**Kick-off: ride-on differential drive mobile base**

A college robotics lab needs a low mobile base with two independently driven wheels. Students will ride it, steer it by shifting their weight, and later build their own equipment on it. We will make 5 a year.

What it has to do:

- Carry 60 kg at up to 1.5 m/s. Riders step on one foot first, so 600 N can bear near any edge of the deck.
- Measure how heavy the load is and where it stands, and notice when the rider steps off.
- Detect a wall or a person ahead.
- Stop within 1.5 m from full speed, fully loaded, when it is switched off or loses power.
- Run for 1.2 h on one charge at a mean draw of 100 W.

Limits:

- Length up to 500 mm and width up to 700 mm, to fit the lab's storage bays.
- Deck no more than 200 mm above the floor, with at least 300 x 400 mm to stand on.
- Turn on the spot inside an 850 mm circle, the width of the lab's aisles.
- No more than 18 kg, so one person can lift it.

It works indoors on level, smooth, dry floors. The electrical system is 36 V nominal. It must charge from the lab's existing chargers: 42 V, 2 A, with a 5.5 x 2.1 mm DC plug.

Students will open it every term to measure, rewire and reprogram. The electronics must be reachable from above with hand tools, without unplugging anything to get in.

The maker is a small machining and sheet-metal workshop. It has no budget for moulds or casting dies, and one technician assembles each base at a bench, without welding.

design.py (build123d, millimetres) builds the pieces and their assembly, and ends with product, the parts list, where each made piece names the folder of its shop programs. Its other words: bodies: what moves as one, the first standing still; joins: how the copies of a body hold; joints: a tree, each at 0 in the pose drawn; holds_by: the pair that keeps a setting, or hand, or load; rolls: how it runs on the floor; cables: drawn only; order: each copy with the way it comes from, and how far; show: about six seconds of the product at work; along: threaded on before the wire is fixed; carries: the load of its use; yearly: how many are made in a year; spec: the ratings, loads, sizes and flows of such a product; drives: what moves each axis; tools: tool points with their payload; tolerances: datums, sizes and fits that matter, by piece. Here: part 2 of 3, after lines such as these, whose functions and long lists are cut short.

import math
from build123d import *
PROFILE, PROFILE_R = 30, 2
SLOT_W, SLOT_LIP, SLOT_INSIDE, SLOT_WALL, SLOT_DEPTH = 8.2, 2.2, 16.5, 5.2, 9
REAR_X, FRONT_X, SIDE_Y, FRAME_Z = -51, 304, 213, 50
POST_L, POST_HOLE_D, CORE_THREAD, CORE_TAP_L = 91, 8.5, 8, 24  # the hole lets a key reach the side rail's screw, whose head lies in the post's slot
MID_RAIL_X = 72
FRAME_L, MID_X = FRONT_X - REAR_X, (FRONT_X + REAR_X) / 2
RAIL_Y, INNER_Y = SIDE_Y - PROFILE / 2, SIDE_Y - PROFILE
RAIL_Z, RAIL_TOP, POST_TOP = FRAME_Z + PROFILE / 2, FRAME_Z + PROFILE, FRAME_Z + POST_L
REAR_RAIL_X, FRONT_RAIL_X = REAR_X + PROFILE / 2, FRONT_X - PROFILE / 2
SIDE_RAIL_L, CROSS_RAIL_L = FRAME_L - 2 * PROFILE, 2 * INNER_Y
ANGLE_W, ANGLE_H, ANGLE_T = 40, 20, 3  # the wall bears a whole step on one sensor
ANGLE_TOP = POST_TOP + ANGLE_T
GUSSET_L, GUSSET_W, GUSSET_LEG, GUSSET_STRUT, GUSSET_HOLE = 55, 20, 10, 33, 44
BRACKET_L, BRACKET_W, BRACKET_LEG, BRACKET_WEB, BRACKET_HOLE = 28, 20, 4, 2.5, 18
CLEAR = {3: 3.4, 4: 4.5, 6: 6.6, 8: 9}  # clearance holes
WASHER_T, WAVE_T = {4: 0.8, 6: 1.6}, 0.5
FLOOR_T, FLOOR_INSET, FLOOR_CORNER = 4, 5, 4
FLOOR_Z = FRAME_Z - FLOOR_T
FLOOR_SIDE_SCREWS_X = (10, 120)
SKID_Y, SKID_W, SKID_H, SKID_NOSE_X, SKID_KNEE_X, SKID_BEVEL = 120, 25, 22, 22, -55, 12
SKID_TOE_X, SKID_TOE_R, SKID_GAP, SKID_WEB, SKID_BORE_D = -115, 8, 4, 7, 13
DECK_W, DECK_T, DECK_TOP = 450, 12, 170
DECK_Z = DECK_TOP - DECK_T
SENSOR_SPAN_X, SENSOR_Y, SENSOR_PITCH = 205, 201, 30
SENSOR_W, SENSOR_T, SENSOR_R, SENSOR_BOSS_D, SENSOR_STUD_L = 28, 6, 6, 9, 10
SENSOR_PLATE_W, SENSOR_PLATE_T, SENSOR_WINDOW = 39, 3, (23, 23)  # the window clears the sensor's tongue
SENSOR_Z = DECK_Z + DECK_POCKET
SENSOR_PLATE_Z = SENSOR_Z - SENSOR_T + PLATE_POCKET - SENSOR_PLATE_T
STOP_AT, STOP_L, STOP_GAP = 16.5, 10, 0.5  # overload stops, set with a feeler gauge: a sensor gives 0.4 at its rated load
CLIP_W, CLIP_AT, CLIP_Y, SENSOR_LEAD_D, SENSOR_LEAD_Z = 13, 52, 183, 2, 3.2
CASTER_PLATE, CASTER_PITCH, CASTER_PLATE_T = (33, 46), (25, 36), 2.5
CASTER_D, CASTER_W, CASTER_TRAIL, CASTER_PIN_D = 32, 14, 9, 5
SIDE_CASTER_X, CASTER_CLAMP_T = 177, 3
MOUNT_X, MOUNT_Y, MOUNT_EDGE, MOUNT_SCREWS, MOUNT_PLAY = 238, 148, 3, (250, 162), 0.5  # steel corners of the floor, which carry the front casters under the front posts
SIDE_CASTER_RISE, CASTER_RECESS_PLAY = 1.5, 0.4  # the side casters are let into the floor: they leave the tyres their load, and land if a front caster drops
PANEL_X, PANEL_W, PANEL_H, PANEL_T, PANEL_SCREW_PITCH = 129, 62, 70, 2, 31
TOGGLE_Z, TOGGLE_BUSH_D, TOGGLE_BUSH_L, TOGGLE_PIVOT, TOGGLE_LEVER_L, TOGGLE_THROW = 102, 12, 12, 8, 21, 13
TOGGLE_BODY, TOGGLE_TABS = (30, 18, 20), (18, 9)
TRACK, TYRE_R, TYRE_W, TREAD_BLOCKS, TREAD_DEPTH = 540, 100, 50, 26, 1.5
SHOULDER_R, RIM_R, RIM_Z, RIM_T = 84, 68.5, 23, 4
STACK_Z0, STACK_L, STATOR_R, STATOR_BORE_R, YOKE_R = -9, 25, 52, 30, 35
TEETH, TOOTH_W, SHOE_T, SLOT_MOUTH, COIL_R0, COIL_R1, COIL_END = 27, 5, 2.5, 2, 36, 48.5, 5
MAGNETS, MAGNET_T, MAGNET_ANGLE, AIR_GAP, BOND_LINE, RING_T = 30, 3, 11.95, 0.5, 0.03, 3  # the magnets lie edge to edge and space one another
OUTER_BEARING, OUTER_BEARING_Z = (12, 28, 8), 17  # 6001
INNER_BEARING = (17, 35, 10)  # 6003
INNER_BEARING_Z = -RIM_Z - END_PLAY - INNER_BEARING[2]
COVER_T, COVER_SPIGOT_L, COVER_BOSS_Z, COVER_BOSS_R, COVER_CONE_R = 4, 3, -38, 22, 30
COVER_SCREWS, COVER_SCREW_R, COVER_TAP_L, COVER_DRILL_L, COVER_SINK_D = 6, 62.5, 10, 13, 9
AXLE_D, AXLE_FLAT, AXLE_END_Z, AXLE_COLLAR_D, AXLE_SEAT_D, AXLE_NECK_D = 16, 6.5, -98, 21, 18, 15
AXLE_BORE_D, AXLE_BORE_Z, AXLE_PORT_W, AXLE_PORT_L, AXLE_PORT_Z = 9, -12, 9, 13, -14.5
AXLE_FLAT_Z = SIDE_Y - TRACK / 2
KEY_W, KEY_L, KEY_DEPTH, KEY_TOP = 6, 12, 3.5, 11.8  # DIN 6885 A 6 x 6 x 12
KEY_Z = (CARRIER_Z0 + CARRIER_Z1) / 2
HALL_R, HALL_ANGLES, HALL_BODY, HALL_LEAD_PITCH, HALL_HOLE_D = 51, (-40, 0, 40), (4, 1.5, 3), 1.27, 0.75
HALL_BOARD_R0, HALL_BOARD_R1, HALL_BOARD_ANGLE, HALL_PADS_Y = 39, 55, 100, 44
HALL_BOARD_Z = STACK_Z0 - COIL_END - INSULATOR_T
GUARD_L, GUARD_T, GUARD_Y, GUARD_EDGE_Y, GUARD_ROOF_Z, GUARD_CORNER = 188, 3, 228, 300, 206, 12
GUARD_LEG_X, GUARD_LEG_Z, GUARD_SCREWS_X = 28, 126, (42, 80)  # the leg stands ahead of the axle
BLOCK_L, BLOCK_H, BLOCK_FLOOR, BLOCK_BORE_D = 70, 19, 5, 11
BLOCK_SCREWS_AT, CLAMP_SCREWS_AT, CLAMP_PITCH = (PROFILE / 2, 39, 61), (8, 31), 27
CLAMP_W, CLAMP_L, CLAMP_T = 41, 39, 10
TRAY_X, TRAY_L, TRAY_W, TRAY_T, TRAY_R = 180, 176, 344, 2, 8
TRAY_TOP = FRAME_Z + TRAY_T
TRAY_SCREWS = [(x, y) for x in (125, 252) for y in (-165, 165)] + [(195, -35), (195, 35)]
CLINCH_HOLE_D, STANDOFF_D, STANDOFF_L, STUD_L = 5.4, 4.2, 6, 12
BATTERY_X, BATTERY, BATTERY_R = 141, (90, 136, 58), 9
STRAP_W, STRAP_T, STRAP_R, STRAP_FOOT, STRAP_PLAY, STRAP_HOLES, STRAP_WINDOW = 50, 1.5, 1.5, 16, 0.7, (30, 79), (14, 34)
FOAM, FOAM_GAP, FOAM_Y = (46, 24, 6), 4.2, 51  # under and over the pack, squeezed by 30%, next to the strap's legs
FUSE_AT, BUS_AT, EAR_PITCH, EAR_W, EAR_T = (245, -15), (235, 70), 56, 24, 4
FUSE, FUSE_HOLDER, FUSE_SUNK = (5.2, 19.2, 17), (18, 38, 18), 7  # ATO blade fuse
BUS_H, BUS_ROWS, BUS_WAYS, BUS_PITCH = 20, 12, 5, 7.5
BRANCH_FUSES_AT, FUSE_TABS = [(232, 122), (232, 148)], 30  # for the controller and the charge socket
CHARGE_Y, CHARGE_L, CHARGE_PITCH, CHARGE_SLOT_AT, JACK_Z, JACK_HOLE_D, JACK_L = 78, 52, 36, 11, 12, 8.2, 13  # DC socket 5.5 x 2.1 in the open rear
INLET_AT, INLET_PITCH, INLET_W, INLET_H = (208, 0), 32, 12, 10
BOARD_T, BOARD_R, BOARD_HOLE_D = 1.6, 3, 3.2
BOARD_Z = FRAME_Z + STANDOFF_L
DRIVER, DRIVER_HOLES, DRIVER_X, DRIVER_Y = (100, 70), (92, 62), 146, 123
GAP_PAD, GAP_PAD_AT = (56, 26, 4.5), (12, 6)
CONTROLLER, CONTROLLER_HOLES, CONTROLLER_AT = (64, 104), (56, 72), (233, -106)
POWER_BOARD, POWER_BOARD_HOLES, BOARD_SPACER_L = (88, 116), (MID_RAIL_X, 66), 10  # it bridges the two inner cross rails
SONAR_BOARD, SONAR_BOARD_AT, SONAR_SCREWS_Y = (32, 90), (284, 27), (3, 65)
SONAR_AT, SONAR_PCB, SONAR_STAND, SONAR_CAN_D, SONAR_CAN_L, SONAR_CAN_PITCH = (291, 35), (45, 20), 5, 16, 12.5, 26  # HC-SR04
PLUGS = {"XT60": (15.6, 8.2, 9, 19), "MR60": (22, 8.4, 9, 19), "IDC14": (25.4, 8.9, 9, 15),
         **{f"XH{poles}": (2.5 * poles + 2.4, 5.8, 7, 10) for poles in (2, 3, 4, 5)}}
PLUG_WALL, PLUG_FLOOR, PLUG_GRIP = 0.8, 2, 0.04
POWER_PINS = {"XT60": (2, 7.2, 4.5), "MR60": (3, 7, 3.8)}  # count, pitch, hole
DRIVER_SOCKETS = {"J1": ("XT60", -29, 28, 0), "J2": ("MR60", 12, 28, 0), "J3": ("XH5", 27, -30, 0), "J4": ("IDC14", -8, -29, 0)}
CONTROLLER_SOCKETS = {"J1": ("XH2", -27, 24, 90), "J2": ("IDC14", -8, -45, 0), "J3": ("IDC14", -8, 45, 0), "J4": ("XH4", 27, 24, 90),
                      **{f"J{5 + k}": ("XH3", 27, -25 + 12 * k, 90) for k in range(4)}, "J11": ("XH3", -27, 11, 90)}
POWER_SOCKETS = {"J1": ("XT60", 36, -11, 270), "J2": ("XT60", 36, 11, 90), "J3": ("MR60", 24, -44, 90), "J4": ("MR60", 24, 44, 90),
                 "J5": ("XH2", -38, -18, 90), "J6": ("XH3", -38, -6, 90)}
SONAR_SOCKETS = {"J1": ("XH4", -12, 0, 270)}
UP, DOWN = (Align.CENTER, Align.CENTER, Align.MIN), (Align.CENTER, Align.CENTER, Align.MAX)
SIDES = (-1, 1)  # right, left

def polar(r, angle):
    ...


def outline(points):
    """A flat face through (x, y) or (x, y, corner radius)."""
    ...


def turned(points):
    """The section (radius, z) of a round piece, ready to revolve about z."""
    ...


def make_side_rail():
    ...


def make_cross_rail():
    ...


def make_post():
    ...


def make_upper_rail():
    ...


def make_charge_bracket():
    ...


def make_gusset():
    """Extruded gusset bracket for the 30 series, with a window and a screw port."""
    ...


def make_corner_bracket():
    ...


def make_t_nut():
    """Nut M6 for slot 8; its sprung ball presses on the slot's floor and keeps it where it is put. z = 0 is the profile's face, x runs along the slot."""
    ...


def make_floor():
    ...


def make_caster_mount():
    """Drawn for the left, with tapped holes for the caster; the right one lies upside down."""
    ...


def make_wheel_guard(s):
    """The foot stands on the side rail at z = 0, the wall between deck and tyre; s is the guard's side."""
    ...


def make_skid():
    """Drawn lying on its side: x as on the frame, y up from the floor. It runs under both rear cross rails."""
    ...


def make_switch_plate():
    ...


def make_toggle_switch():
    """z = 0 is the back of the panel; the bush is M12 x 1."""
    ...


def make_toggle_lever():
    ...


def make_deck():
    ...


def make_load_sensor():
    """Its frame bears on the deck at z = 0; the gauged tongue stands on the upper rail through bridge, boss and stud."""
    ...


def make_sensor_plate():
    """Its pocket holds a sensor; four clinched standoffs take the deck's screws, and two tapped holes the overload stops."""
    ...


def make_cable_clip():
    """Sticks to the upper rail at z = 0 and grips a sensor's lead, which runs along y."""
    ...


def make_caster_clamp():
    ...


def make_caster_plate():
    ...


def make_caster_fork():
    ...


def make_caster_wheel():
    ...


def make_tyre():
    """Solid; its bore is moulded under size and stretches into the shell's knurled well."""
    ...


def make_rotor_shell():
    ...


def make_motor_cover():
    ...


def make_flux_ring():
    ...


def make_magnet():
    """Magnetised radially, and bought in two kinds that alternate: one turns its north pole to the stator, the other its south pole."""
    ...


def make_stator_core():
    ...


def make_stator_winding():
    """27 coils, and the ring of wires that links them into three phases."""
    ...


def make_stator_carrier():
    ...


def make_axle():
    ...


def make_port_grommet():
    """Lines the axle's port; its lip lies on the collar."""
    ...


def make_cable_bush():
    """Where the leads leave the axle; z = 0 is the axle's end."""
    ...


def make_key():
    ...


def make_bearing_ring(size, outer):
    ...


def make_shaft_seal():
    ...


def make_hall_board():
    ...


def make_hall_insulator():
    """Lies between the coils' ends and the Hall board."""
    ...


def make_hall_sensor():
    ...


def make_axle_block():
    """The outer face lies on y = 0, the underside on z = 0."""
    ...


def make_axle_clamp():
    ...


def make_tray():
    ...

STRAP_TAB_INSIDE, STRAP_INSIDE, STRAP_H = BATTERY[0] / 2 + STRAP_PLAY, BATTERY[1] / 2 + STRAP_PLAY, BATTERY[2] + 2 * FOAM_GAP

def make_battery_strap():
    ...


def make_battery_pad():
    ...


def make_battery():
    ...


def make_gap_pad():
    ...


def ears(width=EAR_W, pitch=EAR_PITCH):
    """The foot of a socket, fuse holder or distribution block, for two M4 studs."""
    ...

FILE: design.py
def make_fuse_holder():
    with BuildPart() as holder:
        extrude(ears(), EAR_T)
        Box(*FUSE_HOLDER, align=UP)
        with Locations((0, 0, FUSE_HOLDER[2])):
            Box(*FUSE[:2], FUSE_SUNK, align=DOWN, mode=Mode.SUBTRACT)
            with GridLocations(0, FUSE_TABS, 1, 2):
                Box(6.3, 0.8, 8, align=UP)  # two 6.3 tabs
    return holder.part


def make_fuse():
    with BuildPart() as fuse:
        Box(FUSE[0] + PLUG_GRIP, FUSE[1] + PLUG_GRIP, FUSE[2], align=UP)
        chamfer(fuse.edges().group_by(Axis.Z)[-1], 0.8)
    return fuse.part


def make_distribution_block():
    """Two poles, five spring terminals each."""
    with BuildPart() as block:
        extrude(ears(), EAR_T)
        Box(24, 38, BUS_H, align=UP)
        with Locations((0, 0, BUS_H)):
            Box(1.5, 38, 5, align=UP)
            with GridLocations(BUS_ROWS, BUS_PITCH, 2, BUS_WAYS):
                Hole(2.25, 10)
    return block.part


def bare_board(size, holes, hole_d, table):
    with BuildPart() as board:
        with BuildSketch():
            RectangleRounded(*size, BOARD_R)
            with Locations(*holes):
                Circle(hole_d / 2, mode=Mode.SUBTRACT)
            for kind, x, y, turn in table.values():
                if kind in POWER_PINS:
                    count, pitch, d = POWER_PINS[kind]
                    with Locations(Location((x, y), turn)), GridLocations(pitch, 0, count, 1):
                        Circle(d / 2, mode=Mode.SUBTRACT)
        extrude(amount=BOARD_T)
    return board.part


def corners(pitch):
    return [(sx * pitch[0] / 2, sy * pitch[1] / 2) for sx in SIDES for sy in SIDES]


SONAR_HOLES = [(FRONT_RAIL_X - SONAR_BOARD_AT[0], y - SONAR_BOARD_AT[1]) for y in SONAR_SCREWS_Y]


def make_motor_driver():
    return bare_board(DRIVER, corners(DRIVER_HOLES), BOARD_HOLE_D, DRIVER_SOCKETS)


def make_controller_board():
    return bare_board(CONTROLLER, corners(CONTROLLER_HOLES), BOARD_HOLE_D, CONTROLLER_SOCKETS)


def make_power_board():
    return bare_board(POWER_BOARD, corners(POWER_BOARD_HOLES), CLEAR[6], POWER_SOCKETS)


def make_sonar_board():
    return bare_board(SONAR_BOARD, SONAR_HOLES, CLEAR[6], SONAR_SOCKETS)


def make_ultrasonic_sensor():
    """HC-SR04 standing on its four-pin header, looking toward +x."""
    middle = SONAR_STAND + SONAR_PCB[1] / 2
    with BuildPart() as sensor:
        Box(2.5, 10.2, SONAR_STAND + 2, align=UP)
        with BuildSketch(Plane.YZ), Locations((0, middle)):
            Rectangle(*SONAR_PCB)
        extrude(amount=BOARD_T / 2, both=True)
        with Locations(Plane.YZ.offset(BOARD_T / 2)), Locations((0, middle)):
            with GridLocations(SONAR_CAN_PITCH, 0, 2, 1):
                Cylinder(SONAR_CAN_D / 2, SONAR_CAN_L, align=UP)
                with Locations((0, 0, SONAR_CAN_L)):
                    Cylinder(SONAR_CAN_D / 2 - 1.5, 5, align=DOWN, mode=Mode.SUBTRACT)
            with Locations((0, 7)):
                Box(10, 3.6, 3.4, align=UP)  # crystal
            with Locations((0, 0, -BOARD_T)), GridLocations(15, 0, 3, 1):
                Box(4, 9, 1.5, align=DOWN)  # chips
    return sensor.part


def keyed(length, width):
    """A plug's section; one cut corner lets it in one way only."""
    x, y = length / 2, width / 2
    return outline([(-x, -y), (x, -y), (x, y - 1.5), (x - 1.5, y), (-x, y)])


def make_socket(kind):
    length, width, height, _ = PLUGS[kind]
    with BuildPart() as socket:
        Box(length, width, height, align=UP)
        extrude(Pos(0, 0, PLUG_FLOOR) * keyed(length - 2 * PLUG_WALL, width - 2 * PLUG_WALL), height, mode=Mode.SUBTRACT)
    return socket.part


def make_battery_socket():
    """The pack's lead plugs in from above; the two poles leave at the front."""
    with BuildPart() as socket:
        extrude(ears(INLET_W, INLET_PITCH), EAR_T)
        Box(INLET_W, PLUGS["XT60"][0], INLET_H, align=UP)
        with Locations(Location((0, 0, INLET_H), (0, 0, 90))):
            add(make_socket("XT60"))
    return socket.part


def make_charge_socket():
    """DC socket 5.5 x 2.1 with an M8 bush; z = 0 is the bracket's face."""
    with BuildPart() as socket:
        revolve(turned([(0, -JACK_L), (3.25, -JACK_L), (3.25, -8), (4, -8), (4, 0), (5, 0), (5, 2), (2.85, 2), (2.85, -7), (1, -7), (1, 1), (0, 1)]), Axis.Z)
    return socket.part


def make_plug(kind):
    length, width, height, mated = PLUGS[kind]
    with BuildPart() as plug:
        extrude(Pos(0, 0, PLUG_FLOOR) * keyed(length - 2 * PLUG_WALL + PLUG_GRIP, width - 2 * PLUG_WALL + PLUG_GRIP), height - PLUG_FLOOR)
        extrude(Pos(0, 0, height) * keyed(length, width - PLUG_WALL), mated - height)
    return plug.part


# ---------------------------------------------------------------- standard parts

HEADS = {"ISO4762": {6: (10, 6, 5)}, "ISO7380": {6: (10.5, 3.3, 4), 8: (14, 4.4, 5)},
         "ISO7045": {3: (5.6, 2.4, 3), 4: (8, 3.1, 4)}, "ISO10642": {4: (9, 2.5, 2.5)}}  # diameter, height, key or recess


def make_screw(standard, d, length):
    across, high, key = HEADS[standard][d]
    r, tip = across / 2, 0.5
    head = {"ISO4762": [(d / 2, 0), (r, 0), (r, high - 0.6), (r - 0.6, high), (0, high)],
            "ISO7380": [(d / 2, 0), (r, 0), (r, 0.5 * high, 0.25 * high), (0.5 * r, high, 0.5 * high), (0, high)],
            "ISO7045": [(d / 2, 0), (r, 0), (r, high, 0.6 * high), (0, high)],
            "ISO10642": [(d / 2, -high), (r, 0), (0, 0)]}[standard]
    with BuildPart() as screw:
        revolve(turned([(0, -length), (d / 2 - tip, -length), (d / 2, tip - length)] + head), Axis.Z)
        with BuildSketch(Plane.XY.offset(head[-1][1])):
            if standard == "ISO7045":
                Rectangle(key, key / 4)
                Rectangle(key / 4, key)
            else:
                RegularPolygon(key / 2, 6, major_radius=False)
        extrude(amount=-0.55 * high, mode=Mode.SUBTRACT)
    return screw.part


def make_set_screw(d, length, key):
    with BuildPart() as screw:
        Cylinder(d / 2, length, align=DOWN)
        chamfer(screw.edges().sort_by(Axis.Z)[0], 0.12 * d)
        with BuildSketch():
            RegularPolygon(key / 2, 6, major_radius=False)
        extrude(amount=-1.3 * d, mode=Mode.SUBTRACT)
    return screw.part


def make_nut(d, flats, high):
    r = flats / 2
    with BuildPart() as nut:
        with BuildSketch():
            RegularPolygon(r, 6, major_radius=False)
        extrude(amount=high)
        revolve(turned([(d / 2, 0), (r - 0.1, 0), (1.2 * r, 0.15 * r), (1.2 * r, high - 0.15 * r), (r - 0.1, high), (d / 2, high)]), Axis.Z, mode=Mode.INTERSECT)
    return nut.part


def make_lock_nut(d, flats, high, overall):
    with BuildPart() as nut:
        add(make_nut(d, flats, high))
        revolve(turned([(d / 2, high), (flats / 2 - 0.2, high), (flats / 2 - 0.2, overall, 0.5), (d / 2, overall)]), Axis.Z)
    return nut.part


def make_ring(bore, *steps):
    """A washer, spacer, standoff, stud or round nut: (diameter, from, to) for each step."""
    with BuildPart() as ring:
        for d, z0, z1 in steps:
            with Locations((0, 0, z0)):
                Cylinder(d / 2, z1 - z0, align=UP)
        if bore:
            Hole(bore / 2)
    return ring.part


# ---------------------------------------------------------------- where the copies stand

def seat(origin, normal=(0, 0, 1), along=(1, 0, 0)):
    return Location(Plane(origin, x_dir=along, z_dir=normal))


def lifted(places, z):
    return [p * Pos(0, 0, z) for p in places]


def faces(fixings):
    return [face for _, face in fixings]


FLIP = Rot(180, 0, 0)
CROSS_RAILS_X = (REAR_RAIL_X, 0, MID_RAIL_X, FRONT_RAIL_X)
SKID_RAILS_X = CROSS_RAILS_X[:2]
POSTS = [(x, s) for x in (REAR_RAIL_X, FRONT_RAIL_X) for s in SIDES]
side_rail = {s: f"Side rail-{k + 1}" for k, s in enumerate(SIDES)}
cross_rail = {x: f"Cross rail-{k + 1}" for k, x in enumerate(CROSS_RAILS_X)}
post = {at: f"Post-{k + 1}" for k, at in enumerate(POSTS)}


def angle_fixings(places, at):
    """A fixing is a rail and a place on one of its slots. An angle has one on each leg."""
    return [f for place, foot, head in places for f in ((foot, place * Pos(at, 0, 0)), (head, place * seat((0, 0, at), (1, 0, 0), (0, 0, 1))))]


end_gussets = [(seat((x, s * INNER_Y, RAIL_TOP), along=(0, -s, 0)), cross_rail[x], post[x, s]) for x, s in POSTS]
side_gussets = [(seat((FRONT_X - PROFILE, s * RAIL_Y, RAIL_TOP), along=(-1, 0, 0)), side_rail[s], post[FRONT_RAIL_X, s]) for s in SIDES]
brackets = [(seat((x + PROFILE / 2, s * INNER_Y, RAIL_Z), (0, -s, 0)), side_rail[s], cross_rail[x]) for x in CROSS_RAILS_X[1:3] for s in SIDES]
blocks = [seat((0, s * SIDE_Y, RAIL_TOP), along=(-s, 0, 0)) for s in SIDES]
panel = seat((PANEL_X, -SIDE_Y, FRAME_Z), (0, -1, 0))
toggle = panel * Pos(0, TOGGLE_Z - FRAME_Z)
charge_bracket = seat((REAR_RAIL_X - CHARGE_SLOT_AT, CHARGE_Y, RAIL_TOP), along=(0, -1, 0))
jack = charge_bracket * seat((0, 0, JACK_Z), (0, -1, 0))

gusset_fixings = angle_fixings(end_gussets + side_gussets, GUSSET_HOLE)
bracket_fixings = angle_fixings(brackets, BRACKET_HOLE)
block_fixings = [(cross_rail[0], b * seat((0, y, 0), along=(0, 1, 0))) if y > PROFILE else (side_rail[s], b * Pos(0, y)) for s, b in zip(SIDES, blocks) for y in BLOCK_SCREWS_AT]
floor_fixings = ([(side_rail[s], seat((x, s * RAIL_Y, FRAME_Z), (0, 0, -1))) for s in SIDES for x in FLOOR_SIDE_SCREWS_X]
                 + [(cross_rail[x], seat((x, 0, FRAME_Z), (0, 0, -1), (0, 1, 0))) for x in (REAR_RAIL_X, MID_RAIL_X, FRONT_RAIL_X)])
mount_fixings = ([(side_rail[s], seat((MOUNT_SCREWS[0], s * RAIL_Y, FRAME_Z), (0, 0, -1))) for s in SIDES]
                 + [(cross_rail[FRONT_RAIL_X], seat((FRONT_RAIL_X, s * MOUNT_SCREWS[1], FRAME_Z), (0, 0, -1), (0, 1, 0))) for s in SIDES])
guard_fixings = [(side_rail[s], seat((x, s * RAIL_Y, RAIL_TOP))) for s in SIDES for x in GUARD_SCREWS_X]
panel_fixings = [(side_rail[-1], panel * Pos(s * PANEL_SCREW_PITCH / 2, PROFILE / 2)) for s in SIDES]
sonar_fixings = [(cross_rail[FRONT_RAIL_X], seat((FRONT_RAIL_X, y, RAIL_TOP), along=(0, 1, 0))) for y in SONAR_SCREWS_Y]
charge_fixings = [(cross_rail[REAR_RAIL_X], charge_bracket * Pos(s * CHARGE_PITCH / 2, CHARGE_SLOT_AT)) for s in SIDES]
skid_fixings = [(cross_rail[x], seat((x, s * SKID_Y, FRAME_Z), (0, 0, -1), (0, 1, 0))) for s in SIDES for x in SKID_RAILS_X]
power_fixings = [(cross_rail[x], seat((x, s * POWER_BOARD_HOLES[1] / 2, RAIL_TOP), along=(0, 1, 0))) for x in CROSS_RAILS_X[1:3] for s in SIDES]
fixings = gusset_fixings + bracket_fixings + block_fixings + floor_fixings + panel_fixings + sonar_fixings + charge_fixings + skid_fixings + power_fixings + mount_fixings + guard_fixings

wheels = [seat((0, s * TRACK / 2, TYRE_R), (0, s, 0), (-s, 0, 0)) for s in SIDES]
MAGNET_KINDS = ("Magnet", "South magnet")
SIDE_CASTERS = [(SIDE_CASTER_X, s * RAIL_Y) for s in SIDES]
CASTERS = [(x, y, SIDE_CASTER_RISE, 0) for x, y in SIDE_CASTERS] + [(FRONT_RAIL_X, s * RAIL_Y, 0, 90) for s in SIDES]  # x, y, z, turn
casters = [Location((x, y, z), (0, 0, turn)) for x, y, z, turn in CASTERS]
caster_screw_seats = [c * Pos(x, y, FLOOR_Z - CASTER_PLATE_T) * FLIP for c in casters[:2] for x, y in corners(CASTER_PITCH)]
mount_screw_seats = [c * Pos(x, y, FLOOR_Z - CASTER_PLATE_T) * FLIP for c in casters[2:] for x, y in corners(CASTER_PITCH)]
sensor_feet = [Pos(MID_X + x, y) for x, y in corners((SENSOR_SPAN_X, 2 * SENSOR_Y))]
sensors = lifted(sensor_feet, SENSOR_Z)
deck_screw_feet = [s * Pos(x, y) for s in sensor_feet for x, y in corners((SENSOR_PITCH, SENSOR_PITCH))]
sensor_standoffs = lifted(deck_screw_feet, SENSOR_PLATE_Z)
sensor_nuts = [p * FLIP for p in lifted(sensor_feet, POST_TOP - WAVE_T)]
clips = [seat((MID_X + x, y, ANGLE_TOP), (0, 0, -1), (0, 1, 0)) for x, y in corners((SENSOR_SPAN_X - 2 * CLIP_AT, 2 * CLIP_Y))]

drivers = [Pos(DRIVER_X, s * DRIVER_Y, BOARD_Z) for s in SIDES]
controller = Pos(*CONTROLLER_AT, BOARD_Z)
power_board = Pos(MID_RAIL_X / 2, 0, RAIL_TOP + BOARD_SPACER_L)
sonar_board = Pos(*SONAR_BOARD_AT, RAIL_TOP + WASHER_T[6])
battery = Pos(BATTERY_X, 0, TRAY_TOP)
battery_socket = Location((*INLET_AT, TRAY_TOP + INLET_H), (0, 0, 90))
standoff_seats = [b * Pos(x, y, -STANDOFF_L) for b, pitch in ((drivers[0], DRIVER_HOLES), (drivers[1], DRIVER_HOLES), (controller, CONTROLLER_HOLES)) for x, y in corners(pitch)]
strap_studs = [Pos(BATTERY_X + x, y, FRAME_Z) for x, y in corners((STRAP_HOLES[0], 2 * STRAP_HOLES[1]))]
fuse_holders = [Pos(*FUSE_AT, TRAY_TOP)] + [Location((x, y, TRAY_TOP), (0, 0, 90)) for x, y in BRANCH_FUSES_AT]
fuses = lifted(fuse_holders, FUSE_HOLDER[2] - FUSE_SUNK)
eared = [(place, EAR_PITCH) for place in fuse_holders + [Pos(*BUS_AT, TRAY_TOP)]] + [(Pos(*INLET_AT, TRAY_TOP), INLET_PITCH)]
ear_studs = [place * Pos(0, s * pitch / 2, -TRAY_T) for place, pitch in eared for s in SIDES]
stud_seats = strap_studs + ear_studs
tray_nut_seats = [Pos(x, y, TRAY_TOP) for x, y in TRAY_SCREWS]

BOARDS = {"Motor driver-1": (drivers[0], DRIVER_SOCKETS), "Motor driver-2": (drivers[1], DRIVER_SOCKETS),
          "Controller board-1": (controller, CONTROLLER_SOCKETS), "Sonar board-1": (sonar_board, SONAR_SOCKETS), "Power board-1": (power_board, POWER_SOCKETS)}
sockets = {(board, ref): (kind, place * Location((x, y, BOARD_T), (0, 0, turn))) for board, (place, table) in BOARDS.items() for ref, (kind, x, y, turn) in table.items()}
socket_places = {kind: [p for k, p in sockets.values() if k == kind] for kind in PLUGS}

AT = {
    "Side rail": [seat((REAR_X + PROFILE, s * RAIL_Y, RAIL_Z), (1, 0, 0), (0, 1, 0)) for s in SIDES],
    "Cross rail": [seat((x, -INNER_Y, RAIL_Z), (0, 1, 0)) for x in CROSS_RAILS_X],
    "Post": [Pos(x, s * RAIL_Y, FRAME_Z) for x, s in POSTS],
    "Upper rail": [seat((MID_X, s * (SIDE_Y + ANGLE_T), ANGLE_TOP), (0, 0, -1), (s, 0, 0)) for s in SIDES],
    "Gusset": [g[0] for g in end_gussets + side_gussets],
    "Corner bracket": [b[0] for b in brackets],
    "Skid": [Location((0, s * SKID_Y, 0), (90, 0, 0)) for s in SIDES],
    "Skid screw": lifted(faces(skid_fixings), FLOOR_T + SKID_WEB + WASHER_T[6]),
    "Board spacer": faces(power_fixings),
    "Power board screw": lifted(faces(power_fixings), BOARD_SPACER_L + BOARD_T + WASHER_T[6]),
    "T nut": faces(fixings),
    "Gusset screw": lifted(faces(gusset_fixings), GUSSET_LEG + WASHER_T[6]),
    "Slot screw": lifted(faces(bracket_fixings), BRACKET_LEG) + lifted(faces(block_fixings), BLOCK_FLOOR) + lifted(faces(panel_fixings), PANEL_T + 2 * WASHER_T[6])
    + lifted(faces(sonar_fixings), BOARD_T + 2 * WASHER_T[6]),
    "Button screw": lifted(faces(floor_fixings + mount_fixings), FLOOR_T + WASHER_T[6]) + lifted(faces(charge_fixings), ANGLE_T + WASHER_T[6])
    + lifted(faces(guard_fixings), GUARD_T + WASHER_T[6]),
    "Washer M6": lifted(faces(gusset_fixings), GUSSET_LEG) + lifted(faces(floor_fixings), FLOOR_T) + lifted(faces(panel_fixings), PANEL_T) + lifted(faces(charge_fixings), ANGLE_T)
    + lifted(faces(skid_fixings), FLOOR_T + SKID_WEB) + lifted(faces(mount_fixings), FLOOR_T) + lifted(faces(guard_fixings), GUARD_T),
    "Spring washer": lifted(faces(panel_fixings), PANEL_T + WASHER_T[6]),
    "Nylon washer": faces(sonar_fixings) + lifted(faces(sonar_fixings), WASHER_T[6] + BOARD_T) + lifted(faces(power_fixings), BOARD_SPACER_L + BOARD_T),
    "Post screw": [seat((x - math.copysign(PROFILE / 2 - SLOT_LIP, x), s * RAIL_Y, RAIL_Z), (math.copysign(1, x), 0, 0), (0, 1, 0)) for x, s in POSTS],
    "Top screw": [Pos(x, s * RAIL_Y, ANGLE_TOP) for x, s in POSTS],
    "Axle block": blocks,
    "Axle clamp": lifted(blocks, TYRE_R + AXLE_FLAT - RAIL_TOP),
    "Clamp screw": [b * Pos(s * CLAMP_PITCH / 2, y, TYRE_R + AXLE_FLAT + CLAMP_T - RAIL_TOP) for b in blocks for s in SIDES for y in CLAMP_SCREWS_AT],
    "Key": [w * Pos(0, AXLE_SEAT_D / 2 - KEY_DEPTH, KEY_Z) for w in wheels],
    "Flux ring": lifted(wheels, STACK_Z0),
    **{piece: [w * Location((0, 0, STACK_Z0), (0, 0, 360 * k / MAGNETS)) for w in wheels for k in range(first, MAGNETS, 2)] for first, piece in enumerate(MAGNET_KINDS)},
    "Hall insulator": lifted(wheels, HALL_BOARD_Z),
    "Hall board": [w * Location((0, 0, HALL_BOARD_Z), (0, 180, 0)) for w in wheels],
    "Hall sensor": [w * Rot(0, 0, a) * Pos(0, HALL_R, STACK_Z0) for w in wheels for a in HALL_ANGLES],
    "Cover screw": [w * Pos(*polar(COVER_SCREW_R, 360 * k / COVER_SCREWS), -RIM_Z - COVER_T) * FLIP for w in wheels for k in range(COVER_SCREWS)],
    "Caster wheel": [c * Location((-CASTER_TRAIL, 0, CASTER_D / 2), (90, 0, 0)) for c in casters],
    "Caster clamp": [Pos(x, y, RAIL_TOP) for x, y in SIDE_CASTERS],
    "Caster mount": [Location((0, 0, FRAME_Z), (180, 0, 0)), Pos(0, 0, FLOOR_Z)],
    "Caster screw": caster_screw_seats,
    "Mount screw": mount_screw_seats,
    "Nut M4": ([Pos(p.position.X, p.position.Y, RAIL_TOP + CASTER_CLAMP_T) for p in caster_screw_seats]
               + lifted(strap_studs, TRAY_T + STRAP_T) + lifted(ear_studs, TRAY_T + EAR_T) + sensor_nuts),
    "Load sensor": sensors,
    "Sensor plate": lifted(sensor_feet, SENSOR_PLATE_Z),
    "Stop screw": [p * Pos(s * STOP_AT, 0, ANGLE_TOP + STOP_GAP + STOP_L) for p in sensor_feet for s in SIDES],
    "Deck screw": lifted(deck_screw_feet, DECK_TOP),
    "Wave washer": [p * FLIP for p in lifted(sensor_feet, POST_TOP)],
    "Cable clip": clips,
    "Battery pad": [battery * Pos(0, s * FOAM_Y, z) for z in (0, STRAP_H - (FOAM[2] + FOAM_GAP) / 2) for s in SIDES],
    "Fuse holder": fuse_holders,
    "Clinch nut": tray_nut_seats,
    "Washer M4": [Pos(x, y, FLOOR_Z) * FLIP for x, y in TRAY_SCREWS],
    "Tray screw": [Pos(x, y, FLOOR_Z - WASHER_T[4]) * FLIP for x, y in TRAY_SCREWS],
    "Standoff": standoff_seats + sensor_standoffs,
    "Stud": stud_seats,
    "Board screw": lifted(standoff_seats, STANDOFF_L + BOARD_T),
    "Thermal pad": [d * Pos(*GAP_PAD_AT, TRAY_TOP - BOARD_Z) for d in drivers],
    **{f"{kind} socket": socket_places[kind] for kind in PLUGS},
    **{f"{kind} plug": socket_places[kind] + [battery_socket] * (kind == "XT60") for kind in PLUGS},
}

if __name__ == "__main__":
    def placed(piece, places):
        return [place * piece for place in places]

    assembly = Compound(children=[
        *placed(make_side_rail(), AT["Side rail"]),  # Side rail
        *placed(make_cross_rail(), AT["Cross rail"]),  # Cross rail
        *placed(make_post(), AT["Post"]),  # Post
        *placed(make_upper_rail(), AT["Upper rail"]),  # Upper rail
        *placed(make_gusset(), AT["Gusset"]),  # Gusset
        *placed(make_corner_bracket(), AT["Corner bracket"]),  # Corner bracket
        Pos(0, 0, FLOOR_Z) * make_floor(),  # Floor-1
        *placed(make_skid(), AT["Skid"]),  # Skid
        panel * make_switch_plate(),  # Switch plate-1
        toggle * make_toggle_switch(),  # Toggle switch-1
        toggle * Location((0, 0, TOGGLE_PIVOT), (0, -TOGGLE_THROW, 0)) * make_toggle_lever(),  # Toggle lever-1
        toggle * Location((0, 0, PANEL_T), (0, 0, 15)) * make_nut(TOGGLE_BUSH_D, 14, 3),  # Toggle nut-1
        Pos(MID_X, 0, DECK_Z) * make_deck(),  # Deck-1
        *placed(make_load_sensor(), sensors),  # Load sensor
        *placed(make_sensor_plate(), AT["Sensor plate"]),  # Sensor plate
        *placed(make_cable_clip(), AT["Cable clip"]),  # Cable clip
        *placed(make_caster_plate(), casters),  # Caster plate
        *placed(make_caster_fork(), casters),  # Caster fork
        *placed(make_caster_wheel(), AT["Caster wheel"]),  # Caster wheel
        *placed(make_caster_clamp(), AT["Caster clamp"]),  # Caster clamp
        *placed(make_caster_mount(), AT["Caster mount"]),  # Caster mount
        Pos(0, 0, RAIL_TOP) * make_wheel_guard(-1),  # Right guard-1
        Pos(0, 0, RAIL_TOP) * make_wheel_guard(1),  # Left guard-1
        *placed(make_axle_block(), blocks),  # Axle block
        *placed(make_axle_clamp(), AT["Axle clamp"]),  # Axle clamp
        *placed(make_axle(), wheels),  # Axle
        *placed(make_key(), AT["Key"]),  # Key
        *placed(make_port_grommet(), wheels),  # Port grommet
        *placed(make_cable_bush(), lifted(wheels, AXLE_END_Z)),  # Cable bush
        *placed(make_stator_carrier(), [w * Rot(0, 0, 90) for w in wheels]),  # Stator carrier
        *placed(make_stator_core(), wheels),  # Stator core
        *placed(make_stator_winding(), wheels),  # Stator winding
        *placed(make_hall_insulator(), AT["Hall insulator"]),  # Hall insulator
        *placed(make_hall_board(), AT["Hall board"]),  # Hall board
        *placed(make_hall_sensor(), AT["Hall sensor"]),  # Hall sensor
        *placed(make_rotor_shell(), wheels),  # Rotor shell
        *placed(make_flux_ring(), AT["Flux ring"]),  # Flux ring
        *placed(make_magnet(), AT["Magnet"]),  # Magnet
        *placed(make_magnet(), AT["South magnet"]),  # South magnet
        *placed(make_motor_cover(), wheels),  # Motor cover
        *placed(make_tyre(), wheels),  # Tyre
        *placed(make_bearing_ring(OUTER_BEARING, False), lifted(wheels, OUTER_BEARING_Z)),  # Shell bearing inner ring
        *placed(make_bearing_ring(OUTER_BEARING, True), lifted(wheels, OUTER_BEARING_Z)),  # Shell bearing outer ring
        *placed(make_bearing_ring(INNER_BEARING, False), lifted(wheels, INNER_BEARING_Z)),  # Cover bearing inner ring
        *placed(make_bearing_ring(INNER_BEARING, True), lifted(wheels, INNER_BEARING_Z)),  # Cover bearing outer ring
        *placed(make_shaft_seal(), lifted(wheels, COVER_BOSS_Z)),  # Shaft seal
        Pos(0, 0, FRAME_Z) * make_tray(),  # Tray-1
        battery * Pos(0, 0, FOAM_GAP) * make_battery(),  # Battery-1
        Pos(*INLET_AT, TRAY_TOP) * make_battery_socket(),  # Battery socket-1
        *placed(make_battery_pad(), AT["Battery pad"]),  # Battery pad
        battery * make_battery_strap(),  # Battery strap-1
        *placed(make_fuse_holder(), fuse_holders),  # Fuse holder
        fuses[0] * make_fuse(),  # Fuse-1
        *placed(make_fuse(), fuses[1:]),  # Branch fuse
        charge_bracket * make_charge_bracket(),  # Charge bracket-1
        jack * make_charge_socket(),  # Charge socket-1
        jack * Pos(0, 0, -ANGLE_T) * FLIP * make_nut(8, 13, 4),  # Socket nut-1
        Pos(*BUS_AT, TRAY_TOP) * make_distribution_block(),  # Distribution block-1
        *placed(make_motor_driver(), drivers),  # Motor driver
        *placed(make_gap_pad(), AT["Thermal pad"]),  # Thermal pad
        controller * make_controller_board(),  # Controller board-1
        power_board * make_power_board(),  # Power board-1
        sonar_board * make_sonar_board(),  # Sonar board-1
        Pos(*SONAR_AT, RAIL_TOP + WASHER_T[6] + BOARD_T) * make_ultrasonic_sensor(),  # Ultrasonic sensor-1
        *placed(make_socket("XT60"), AT["XT60 socket"]),  # XT60 socket
        *placed(make_plug("XT60"), AT["XT60 plug"]),  # XT60 plug
        *placed(make_socket("MR60"), AT["MR60 socket"]),  # MR60 socket
        *placed(make_plug("MR60"), AT["MR60 plug"]),  # MR60 plug
        *placed(make_socket("IDC14"), AT["IDC14 socket"]),  # IDC14 socket
        *placed(make_plug("IDC14"), AT["IDC14 plug"]),  # IDC14 plug
        *placed(make_socket("XH2"), AT["XH2 socket"]),  # XH2 socket
        *placed(make_plug("XH2"), AT["XH2 plug"]),  # XH2 plug
        *placed(make_socket("XH3"), AT["XH3 socket"]),  # XH3 socket
        *placed(make_plug("XH3"), AT["XH3 plug"]),  # XH3 plug
        *placed(make_socket("XH4"), AT["XH4 socket"]),  # XH4 socket
        *placed(make_plug("XH4"), AT["XH4 plug"]),  # XH4 plug
        *placed(make_socket("XH5"), AT["XH5 socket"]),  # XH5 socket
        *placed(make_plug("XH5"), AT["XH5 plug"]),  # XH5 plug
        *placed(make_t_nut(), AT["T nut"]),  # T nut
        *placed(make_screw("ISO4762", 6, 20), AT["Gusset screw"]),  # Gusset screw
        *placed(make_screw("ISO4762", 6, 20), AT["Skid screw"]),  # Skid screw
        *placed(make_screw("ISO4762", 6, 20), AT["Power board screw"]),  # Power board screw
        *placed(make_screw("ISO4762", 6, 12), AT["Slot screw"]),  # Slot screw
        *placed(make_screw("ISO7380", 6, 12), AT["Button screw"]),  # Button screw
        *placed(make_screw("ISO7380", 8, 20), AT["Post screw"]),  # Post screw
        *placed(make_screw("ISO7380", 8, 20), AT["Top screw"]),  # Top screw
        *placed(make_screw("ISO7380", 8, 30), AT["Clamp screw"]),  # Clamp screw
        *placed(make_screw("ISO10642", 4, 12), AT["Cover screw"]),  # Cover screw
        *placed(make_screw("ISO7045", 4, 50), AT["Caster screw"]),  # Caster screw
        *placed(make_screw("ISO7045", 4, 6), AT["Mount screw"]),  # Mount screw
        *placed(make_screw("ISO7045", 4, 10), AT["Tray screw"]),  # Tray screw
        *placed(make_screw("ISO7045", 3, 22), AT["Deck screw"]),  # Deck screw
        *placed(make_screw("ISO7045", 3, 6), AT["Board screw"]),  # Board screw
        *placed(make_set_screw(3, STOP_L, 1.5), AT["Stop screw"]),  # Stop screw
        *placed(make_lock_nut(4, 7, 3.2, 5), AT["Nut M4"]),  # Nut M4
        *placed(make_ring(4.3, (9, 0, WAVE_T)), AT["Wave washer"]),  # Wave washer
        *placed(make_ring(6.4, (12, 0, WASHER_T[6])), AT["Washer M6"]),  # Washer M6
        *placed(make_ring(6.2, (11.8, 0, WASHER_T[6])), AT["Spring washer"]),  # Spring washer
        *placed(make_ring(6.4, (12, 0, WASHER_T[6])), AT["Nylon washer"]),  # Nylon washer
        *placed(make_ring(4.3, (9, 0, WASHER_T[4])), AT["Washer M4"]),  # Washer M4
        *placed(make_ring(6.4, (12, 0, BOARD_SPACER_L)), AT["Board spacer"]),  # Board spacer
        *placed(make_ring(4, (CLINCH_HOLE_D, -0.9, 0), (7.9, 0, 2)), AT["Clinch nut"]),  # Clinch nut
        *placed(make_ring(3, (STANDOFF_D, 0, STANDOFF_L)), AT["Standoff"]),  # Standoff
        *placed(make_ring(0, (4, 0, STUD_L)), AT["Stud"]),  # Stud
    ])


# ---------------------------------------------------------------- wiring

def point(place, x=0, y=0, z=0):
    return (place * Pos(x, y, z)).position


def lead(d, finish, stops):
    """A wire on the frame, running smoothly through points; an Axis among them sets its direction too."""
    points = [p.position if isinstance(p, Axis) else Vector(p) for p in stops]
    runs = [(b - a).normalized() for a, b in zip(points, points[1:])]
    ways = [runs[0], runs[0], *((a + b).normalized() for a, b in zip(runs[1:], runs[2:-1])), runs[-1], runs[-1]]
    ways = [p.direction if isinstance(p, Axis) else way for p, way in zip(stops, ways)]
    return {"d": d, "finish": finish, "through": [["frame", [round(v, 2) for v in p], [round(v, 3) for v in w]] for p, w in zip(points, ways)]}


def tail(board, ref, offset=0, rise=5, across=0):
    """Two points of a wire as it leaves its plug."""
    kind, place = sockets[board, ref]
    return [point(place, offset, across, PLUGS[kind][3] + z) for z in (0, rise)]


def abreast(d, colours, stations):
    """Wires side by side. A station is a point of their middle and the step from one wire to the next."""
    middle = (len(colours) - 1) / 2
    return [lead(d, f"{colour} plastic", [Vector(p) + Vector(step) * (k - middle) for p, step in stations]) for k, colour in enumerate(colours)]


def stations(points, step):
    return [(p, step) for p in points]


def terminal(pole, number, rise=8):
    """Two points of a wire in the distribution block; pole 1 is plus."""
    return [Vector(BUS_AT[0] + pole * BUS_ROWS / 2, BUS_AT[1] + (number - (BUS_WAYS - 1) / 2) * BUS_PITCH, TRAY_TOP + BUS_H + z) for z in (-9, rise)]


TWIN = 1.3  # two wires share each pin of a motor's plug

def motor_leads(s, wheel, driver):
    """Three phases from the winding and the Hall lead from its board: through the port and the bore of the axle, over the rails to the driver."""
    ring, ring_z, pads_z = COIL_R0 - 3, STACK_Z0 - 2.5, HALL_BOARD_Z - BOARD_T
    cores = [(2.2, "yellow", (-2.6, -0.4), 1.5, 115), (2.2, "blue", (0, -2.4), 3.5, 90), (2.2, "green", (2.6, -0.4), 1.5, 65), (2.6, "black", (0, 1.9), 0, None)]
    leads = []
    for k, (d, colour, (x, y), shift, angle) in enumerate(cores):  # place in the bore, shift in the port, angle on the winding
        z, bend = AXLE_PORT_Z + shift, 13 - y
        if angle:
            inside = [((*polar(ring, angle), ring_z), (*polar(-1, angle), 0))]
        else:
            inside = [((0, HALL_PADS_Y, pads_z), (0, -1, -1)), ((0, HALL_PADS_Y - 9, pads_z - 2.8), (0, -1, 0))]
        inside += [((x, 13, z), (0, -1, 0)), ((x, y, z - 0.85 * bend), (0, 0, -1)), ((x, y, AXLE_FLAT_Z - BLOCK_L), (0, 0, -1))]
        plug = tail(driver, "J2", POWER_PINS["MR60"][1] * (k - 1), 10 + 4 * k, -TWIN) if angle else tail(driver, "J3", 0, 24)
        outside = [Axis((28, s * (116 - s * x), TYRE_R + y), (1, 0, 0)), Axis((80, s * (116 - s * x), TYRE_R + 2 + y), (1, 0, 0)),
                   Axis(plug[1] + Vector(-16, 0 if angle else 12, 16), (1, 0 if angle else -0.5, 0))]
        leads.append(lead(d, f"{colour} plastic", [Axis(point(wheel, *p), point(wheel, *way) - wheel.position) for p, way in inside] + outside + plug[::-1]))
    return leads


def brake_leads(driver, ref, middle):
    """From each pin of a motor's plug to the power board."""
    pitch = POWER_PINS["MR60"][1]
    return [lead(2, f"{colour} plastic", [*tail(driver, "J2", pitch * (k - 1), 8, TWIN), *(Vector(p) + Vector(step) * (k - 1) for p, step in middle), *tail("Power board-1", ref, pitch * (k - 1), 8)[::-1]])
            for k, colour in enumerate(("yellow", "blue", "green"))]


RIBBON, CORE = ["red" if k == 0 else "green" if k % 5 == 4 else "light grey" for k in range(14)], 1.27
along_x = (CORE, 0, 0)


def ribbon_step(x, y, z):
    return Vector(x, y, z).normalized() * CORE


ribbons = abreast(1.2, RIBBON, [  # the right one loops out of the frame round the caster's screws
    *stations(tail("Motor driver-1", "J4", 0, 7), along_x), ((143, -168, 96), ribbon_step(1, 0.3, 0.2)), ((160, -194, 99), ribbon_step(0.8, 0.3, 0.5)),
    ((174, -216, 100), ribbon_step(0.8, 0.3, -0.3)), ((188, -231, 89), ribbon_step(0.5, 0, -0.8)), ((205, -228, 92), ribbon_step(0.6, -0.2, -0.7)),
    ((213, -210, 102), ribbon_step(0.7, -0.3, -0.5)), ((210, -188, 109), ribbon_step(1, 0, -0.2)), ((220, -163, 101), along_x),
    *stations(tail("Controller board-1", "J2", 0, 10)[::-1], along_x)])
ribbons += abreast(1.2, RIBBON, [
    *stations(tail("Motor driver-2", "J4", 0, 26), along_x), ((139, 86, 121), along_x), ((152, 45, 130), ribbon_step(1, 0.5, 0)),
    ((200, -20, 126), ribbon_step(1, 0.7, 0)), ((222, -54, 106), ribbon_step(1, 0.2, 0)), *stations(tail("Controller board-1", "J3", 0, 14)[::-1], along_x)])


def fuse_tab(number, s, rise=8, offset=0):
    """Two points of a wire as it leaves a fuse holder's tab."""
    return [point(fuse_holders[number], offset, s * FUSE_TABS / 2, FUSE_HOLDER[2] + 8 + z) for z in (0, rise)]


jack_poles = {s: [point(jack, 2 * s, 0, -JACK_L - z) for z in (0, 10)] for s in SIDES}
toggle_tabs, coil_tabs = ({s: [point(toggle, s * TOGGLE_TABS[0] / 2, row * TOGGLE_TABS[1] / 2, -TOGGLE_BODY[2] - z) for z in (8, out)] for s in SIDES} for row, out in ((1, 14), (-1, 10)))
pack_lead = {s: [point(battery, BATTERY[0] / 2 + x, 3.6 * s, 44) for x in (0, 7)] + [point(battery_socket, 3.6 * s, 0, PLUGS["XT60"][3] + z) for z in (0.5, 0)] for s in SIDES}
inlet_poles = {s: [Axis((INLET_AT[0] + INLET_W / 2 + x, INLET_AT[1] + 3.6 * s, TRAY_TOP + 7 + x), way) for x, way in ((0, (1, 0, 0)), (14, (0, s / 4, 1)))] for s in SIDES}
RED, BLACK = "red plastic", "black plastic"
power_leads = [
    lead(3.5, RED, pack_lead[-1]), lead(3.5, BLACK, pack_lead[1]),
    lead(3.5, RED, [*inlet_poles[-1], Axis((225, -16, 95), (0, 0, 1)), Axis((235, -8, 108), (1, 0.8, 0)), *fuse_tab(0, 1, 17)[::-1]]),
    lead(3.5, BLACK, [*inlet_poles[1], (226, 10, 112), (200, 6, 138), (140, -3, 140), (90, -7.4, 136), *tail("Power board-1", "J1", -3.6, 8)[::-1]]),
    lead(3.5, RED, [*fuse_tab(0, -1, offset=-1.75), (243, -55, 118), (244, -150, 124), (226, -200, 122), (190, -203, 123), (168, -172, 121), (147, -164, 111), *toggle_tabs[1][::-1]]),
    lead(3.5, RED, [*toggle_tabs[-1], (110, -150, 120), (92, -90, 136), (77, -34, 137), *tail("Power board-1", "J1", 3.6, 8)[::-1]]),
    lead(3.5, RED, [*tail("Power board-1", "J2", 3.6, 8), (90, 20, 136), (150, 46, 141), (212, 64, 134), (238, 63, 110), *terminal(1, 1)[::-1]]),
    lead(3.5, BLACK, [*tail("Power board-1", "J2", -3.6, 8), (90, 13, 136), (150, 39, 141), (204, 58, 128), (226, 62, 106), *terminal(-1, 1)[::-1]]),
    lead(1.5, RED, [*coil_tabs[-1], (108, -176, 101), (70, -140, 114), (22, -62, 120), (3, -29, 118), *tail("Power board-1", "J5", -1.25, 6)[::-1]]),
    lead(1.5, RED, [*coil_tabs[1], (130, -177, 98), (108, -171, 100), (73, -138, 114), (25, -61, 120), (5, -26, 119), *tail("Power board-1", "J5", 1.25, 6)[::-1]]),
    lead(2.5, "grey plastic", [*tail("Controller board-1", "J11", 0, 14), (196, -84, 122), (160, -40, 132), (100, -26, 128), (50, -22, 128), (8, -9, 124), *tail("Power board-1", "J6", 0, 8)[::-1]]),
    *brake_leads("Motor driver-1", "J3", [((152, -84, 98), (6, 0, 0)), ((128, -75, 106), (1, 3, 0)), ((92, -72, 116), (0, 3, 0)), ((72, -56, 128), (0, 5, 0))]),
    *brake_leads("Motor driver-2", "J4", [((161, 155, 108), (6, 0, 0)), ((160, 134, 121), (5, 0, 0)), ((124, 100, 136), (3, -3, 0)), ((84, 64, 138), (0, 0, 3)), ((66, 48, 132), (0, 6, 1))]),
    lead(3, RED, [*terminal(1, 0), (236, 38, 114), (205, -45, 112), (170, -80, 118), (130, -90, 120), *tail("Motor driver-1", "J1", 3.6, 16)[::-1]]),
    lead(3, BLACK, [*terminal(-1, 0), (222, 38, 110), (199, -42, 112), (168, -76, 120), (124, -86, 124), *tail("Motor driver-1", "J1", -3.6, 16)[::-1]]),
    lead(3, RED, [*terminal(1, 3), (232, 104, 112), (180, 158, 122), (135, 158, 116), *tail("Motor driver-2", "J1", 3.6, 14)[::-1]]),
    lead(3, BLACK, [*terminal(-1, 3), (216, 104, 104), (170, 146, 128), (126, 146, 124), *tail("Motor driver-2", "J1", -3.6, 14)[::-1]]),
    lead(3, RED, [*terminal(1, 4), Axis((244, 104, 98), (0, 1, 0)), *fuse_tab(1, -1, 4)[::-1]]),
    lead(3, RED, [*fuse_tab(0, -1, offset=1.75), (256, -22, 104), (260, 20, 106), (260, 110, 104), Axis((253, 138, 98), (-0.5, 1, -0.4)), *fuse_tab(2, -1, 4)[::-1]]),
    lead(1.5, RED, [*fuse_tab(2, 1), Axis((208, 138, 94), (-0.6, -1, 0)), (196, 92, 90), (170, 76, 86), (72, 76, 81), (10, 76, 86), *jack_poles[1][::-1]]),
    lead(1.5, BLACK, [*terminal(-1, 4), Axis((219, 84, 90), (-1, 0, 0)), (170, 80, 84), (72, 80, 81), (10, 80, 86), *jack_poles[-1][::-1]]),
    lead(1.5, RED, [*fuse_tab(1, 1), Axis((226, 116, 94), (1, -0.7, 0)), (253, 94, 86), (256, 60, 86), (262, 10, 86), (258, -38, 80), (222, -54, 84), (206, -72, 88), *tail("Controller board-1", "J1", -1.25, 8)[::-1]]),
    lead(1.5, BLACK, [*terminal(-1, 2), (216, 66, 92), (213, 20, 100), (210, -30, 96), (205, -64, 87), *tail("Controller board-1", "J1", 1.25, 8)[::-1]]),
]

sonar_leads = abreast(1.4, ["red", "white", "white", "black"], [
    *stations(tail("Controller board-1", "J4", 0, 10), (0, 2.5, 0)), ((274, -77, 103), (-1, 1, 0)), ((286, -58, 106), (-1.4, 0, 0.4)), ((289, -32, 106), (-1.4, 0, 0.4)),
    ((286, -2, 111), (-1.4, 0, 0.4)), ((275, 19, 111), (-1, -1, 0)), *stations(tail("Sonar board-1", "J1", 0, 6)[::-1], (0, -2.5, 0))])


def sensor_lead(k, place):
    """From the sensor along the upper rail, through its clip, and over the battery to the controller."""
    (x, y, z), clip = place.position, point(clips[k], z=-SENSOR_LEAD_Z)
    s, way = math.copysign(1, y), math.copysign(1, MID_X - x)
    plug, high = tail("Controller board-1", f"J{5 + k}", 0, 16), clip.Z + 2.2 * (k - 1)
    start = [Axis((x + way * out, y - s * SENSOR_R, z - SENSOR_LEAD_Z), (way, 0, 0)) for out in (SENSOR_W / 2, SENSOR_PLATE_W / 2 + 1)]
    gripped = [Axis(clip + Vector(way * out, 0, 0), (way, 0, 0)) for out in (-CLIP_W / 2, CLIP_W / 2)]
    inboard, over = Vector(clip.X + way * 24, s * (CLIP_Y - 18), high), Vector(plug[1].X - 26, plug[1].Y + 20 * (s > 0), high)
    return lead(SENSOR_LEAD_D, "white plastic", [*start, *gripped, Axis(inboard, (0, -s, 0)), Axis(over, (1, -0.8 * (s > 0), 0)), plug[1] + Vector(0, 0, 24), *plug[::-1]])


# ---------------------------------------------------------------- order of assembly

def copy_at(piece, place):
    gaps = [(p.position - place.position).length for p in AT[piece]]
    return f"{piece}-{gaps.index(min(gaps)) + 1}"


def every(piece):
    return [f"{piece}-{k + 1}" for k in range(len(AT[piece]))]


def step(copies, way=(0, 0, 1), travel=60):
    return {"put": [copies] if isinstance(copies, str) else copies, "from": [round(v, 3) for v in way], "travel": travel}


def put(piece, places=None, travel=40, way=(0, 0, 1)):
    """The copies that stand at these places come in along their own axes, those of one direction in one step."""
    ways = {}
    for place in AT[piece] if places is None else places:
        ways.setdefault(tuple(round(v, 3) + 0 for v in point(place, *way) - place.position), []).append(copy_at(piece, place))
    return [step(copies, w, travel) for w, copies in ways.items()]


def with_nuts(rail, way, length):
    """A rail takes its T-nuts while its ends are open."""
    return [{"put": [rail]}, step([copy_at("T nut", face) for host, face in fixings if host == rail], way, length + 10)]


def screwed(piece, chosen, height, washer=None):
    """Screws, each on its washer, into the T-nuts of these fixings."""
    return (put(washer, lifted(faces(chosen), height), 20) if washer else []) + put(piece, lifted(faces(chosen), height), 30)


def on(rails, among):
    return [f for f in among if f[0] in rails]


def magnets(n, piece):
    return every(piece)[(n - 1) * MAGNETS // 2:n * MAGNETS // 2]


def motor_steps(n, s):
    """Both bearings are pressed in by their outer rings. A press lowers the stator into the magnets, on the shell's axis, and the journals slide home."""
    out, inward = (0, s, 0), (0, -s, 0)
    halls = [f"Hall sensor-{3 * n - k}" for k in range(3)]
    return [
        {"group": f"stator {n}", "steps": [
            {"put": [f"Axle-{n}"]}, step([f"Key-{n}", f"Port grommet-{n}"], travel=20), step(f"Stator carrier-{n}", out, 40),
            step([f"Stator core-{n}", f"Stator winding-{n}"], inward, 130),
            step(halls, inward, 20), step(f"Hall insulator-{n}", inward, 100), step(f"Hall board-{n}", inward, 100), step(f"Cable bush-{n}", inward, 20)]},
        {"group": f"cover {n}", "steps": [
            {"put": [f"Motor cover-{n}"]}, step([f"Cover bearing inner ring-{n}", f"Cover bearing outer ring-{n}"], out, 25), step(f"Shaft seal-{n}", inward, 15)]},
        {"group": f"wheel {n}", "steps": [
            {"put": [f"Rotor shell-{n}"]}, step(f"Flux ring-{n}", inward, 50), step([f"Shell bearing inner ring-{n}", f"Shell bearing outer ring-{n}"], inward, 60),
            *(step(magnets(n, piece), inward, 50) for piece in MAGNET_KINDS), step(f"Tyre-{n}", inward, 60), step(f"@stator {n}", inward, 70), step(f"@cover {n}", inward, 90),
            step(every("Cover screw")[(n - 1) * COVER_SCREWS:n * COVER_SCREWS], inward, 20)]}]


def cross_rail_steps(x):
    rail, steps = cross_rail[x], with_nuts(cross_rail[x], (0, 1, 0), CROSS_RAIL_L)
    if x in (0, MID_RAIL_X):
        steps += [step([copy_at("Corner bracket", b[0]) for b in brackets if b[2] == rail], (1, 0, 0), 40), *screwed("Slot screw", on([rail], bracket_fixings), BRACKET_LEG)]
        return [{"group": rail, "steps": steps}]
    posts = [post[x, s] for s in SIDES]
    steps += [step([copy_at("Gusset", g[0]) for g in end_gussets if g[1] == rail]), *screwed("Gusset screw", on([rail], gusset_fixings), GUSSET_LEG, "Washer M6"),
              *(step(f"@{post[x, s]}", (0, s, 0), 40) for s in SIDES),
              *screwed("Gusset screw", on(posts, gusset_fixings[:2 * len(end_gussets)]), GUSSET_LEG, "Washer M6")]
    return [*({"group": p, "steps": with_nuts(p, (0, 0, 1), POST_L)} for p in posts), {"group": rail, "steps": steps}]


def socket_copy(board, ref, part="socket"):
    kind, place = sockets[board, ref]
    return copy_at(f"{kind} {part}", place)


def board_steps(board, *more):
    return {"group": board, "steps": [{"put": [board]}, step([socket_copy(board, ref) for ref in BOARDS[board][1]] + list(more), travel=30)]}


def sensor_steps(k):
    """A sensor is bonded into its plate, so that both stay on the frame when the deck is off."""
    return {"group": f"sensor {k + 1}", "steps": [{"put": [f"Sensor plate-{k + 1}"]}, step([copy_at("Standoff", p) for p in sensor_standoffs[4 * k:4 * k + 4]], BELOW, 15),
                                                  step(every("Stop screw")[2 * k:2 * k + 2], travel=20), step(f"Load sensor-{k + 1}", travel=30)]}


def upper_rail_steps(n):
    own = (n - 1, n + 1)
    return {"group": f"upper rail {n}", "steps": [{"put": [f"Upper rail-{n}"]}, *(step(f"@sensor {k + 1}", travel=30) for k in own), *put("Wave washer", [AT["Wave washer"][k] for k in own]),
                                                  *put("Nut M4", [sensor_nuts[k] for k in own]), step([f"Cable clip-{k + 1}" for k in own], travel=20)]}


BELOW, FUSES = (0, 0, -1), ("Fuse-1", "Branch fuse-1", "Branch fuse-2")
order = [
    *motor_steps(1, -1), *motor_steps(2, 1),
    *({"group": rail, "steps": with_nuts(rail, (1, 0, 0), SIDE_RAIL_L)} for rail in side_rail.values()),
    *(s for x in CROSS_RAILS_X for s in cross_rail_steps(x)),
    board_steps("Motor driver-1"), board_steps("Motor driver-2"), board_steps("Controller board-1"), board_steps("Power board-1"), board_steps("Sonar board-1", "Ultrasonic sensor-1"),
    {"group": "floor", "steps": [
        {"put": ["Tray-1"]}, *put("Clinch nut", travel=10), step(every("Standoff")[:len(standoff_seats)] + every("Stud"), BELOW, 20), step("Floor-1", BELOW, 20), *put("Washer M4"), *put("Tray screw"),
        *put("Thermal pad"), step(every("Battery pad")[:2]), step(["@Motor driver-1", "@Motor driver-2", "@Controller board-1"]), *put("Board screw"),
        step([*every("Fuse holder"), "Distribution block-1", "Battery socket-1"]), *put("Nut M4", lifted(ear_studs, TRAY_T + EAR_T)), step(list(FUSES))]},
    {"group": "charge port", "steps": [{"put": ["Charge bracket-1"]}, step("Charge socket-1", (-1, 0, 0), 20), step("Socket nut-1", (1, 0, 0), 45)]},
    {"group": "panel", "steps": [{"put": ["Switch plate-1"]}, {"put": ["Toggle switch-1", "Toggle lever-1"], "path": [[0, 13, 0], [3, 0, 0], [0, 30, 0]]},
                                 {"put": ["Toggle nut-1"], "path": [[0, -11, 0], [-2, 0, 0], [0, -30, 0]]}]},
    *(sensor_steps(k) for k in range(len(sensors))), upper_rail_steps(1), upper_rail_steps(2),
    {"put": ["@Side rail-1"]}, step(f"@{cross_rail[0]}", (0, 1, 0)), step(f"@{cross_rail[MID_RAIL_X]}", (0, 1, 0)), step("@Side rail-2", (0, 1, 0)),
    *screwed("Slot screw", on(side_rail.values(), bracket_fixings), BRACKET_LEG),
    *put("Post screw"), step(f"@{cross_rail[REAR_RAIL_X]}"), step(f"@{cross_rail[FRONT_RAIL_X]}"),  # the posts slide down over the heads, which are then tightened
    step([copy_at("Gusset", g[0]) for g in side_gussets], travel=80), *screwed("Gusset screw", gusset_fixings[2 * len(end_gussets):], GUSSET_LEG, "Washer M6"),
    step("@floor", BELOW, 80), *screwed("Button screw", floor_fixings, FLOOR_T, "Washer M6"),
    step(every("Skid"), BELOW), *screwed("Skid screw", skid_fixings, FLOOR_T + SKID_WEB, "Washer M6"),
    step(every("Caster mount"), BELOW), *screwed("Button screw", mount_fixings, FLOOR_T, "Washer M6"),
    *(step([f"Caster {part}-{k + 1}" for part in ("plate", "fork", "wheel")], BELOW) for k in range(len(casters))),
    *put("Caster screw", travel=70), *put("Caster clamp"), step(every("Nut M4")[:len(caster_screw_seats)]), *put("Mount screw"),
    *put("Axle block", travel=80), *screwed("Slot screw", block_fixings, BLOCK_FLOOR),  # pushed back against the posts, they set their cross rail, whose brackets are then tightened
    step("@wheel 1", travel=120), step("@wheel 2", travel=120), *put("Axle clamp"), *put("Clamp screw"),
    step(["Right guard-1", "Left guard-1"], travel=130), *screwed("Button screw", guard_fixings, GUARD_T, "Washer M6"),
    *put("Nylon washer", faces(sonar_fixings)), step("@Sonar board-1"), *screwed("Slot screw", sonar_fixings, WASHER_T[6] + BOARD_T, "Nylon washer"),
    step("@charge port"), *screwed("Button screw", charge_fixings, ANGLE_T, "Washer M6"),
    *put("Board spacer"), step("@Power board-1"), *screwed("Power board screw", power_fixings, BOARD_SPACER_L + BOARD_T, "Nylon washer"),
    step("@panel", (0, -1, 0)), *put("Washer M6", lifted(faces(panel_fixings), PANEL_T)), *screwed("Slot screw", panel_fixings, PANEL_T + WASHER_T[6], "Spring washer"),
    step("Battery-1", travel=100), step(every("Battery pad")[2:]), step("Battery strap-1", travel=100), *put("Nut M4", lifted(strap_studs, TRAY_T + STRAP_T), 100),
    step("@upper rail 1"), step("@upper rail 2"), *put("Top screw"),
    *(s for kind in PLUGS for s in put(f"{kind} plug", travel=20)),
    step("Deck-1"), *put("Deck screw"),  # the deck carries no lead, and comes off from above
]
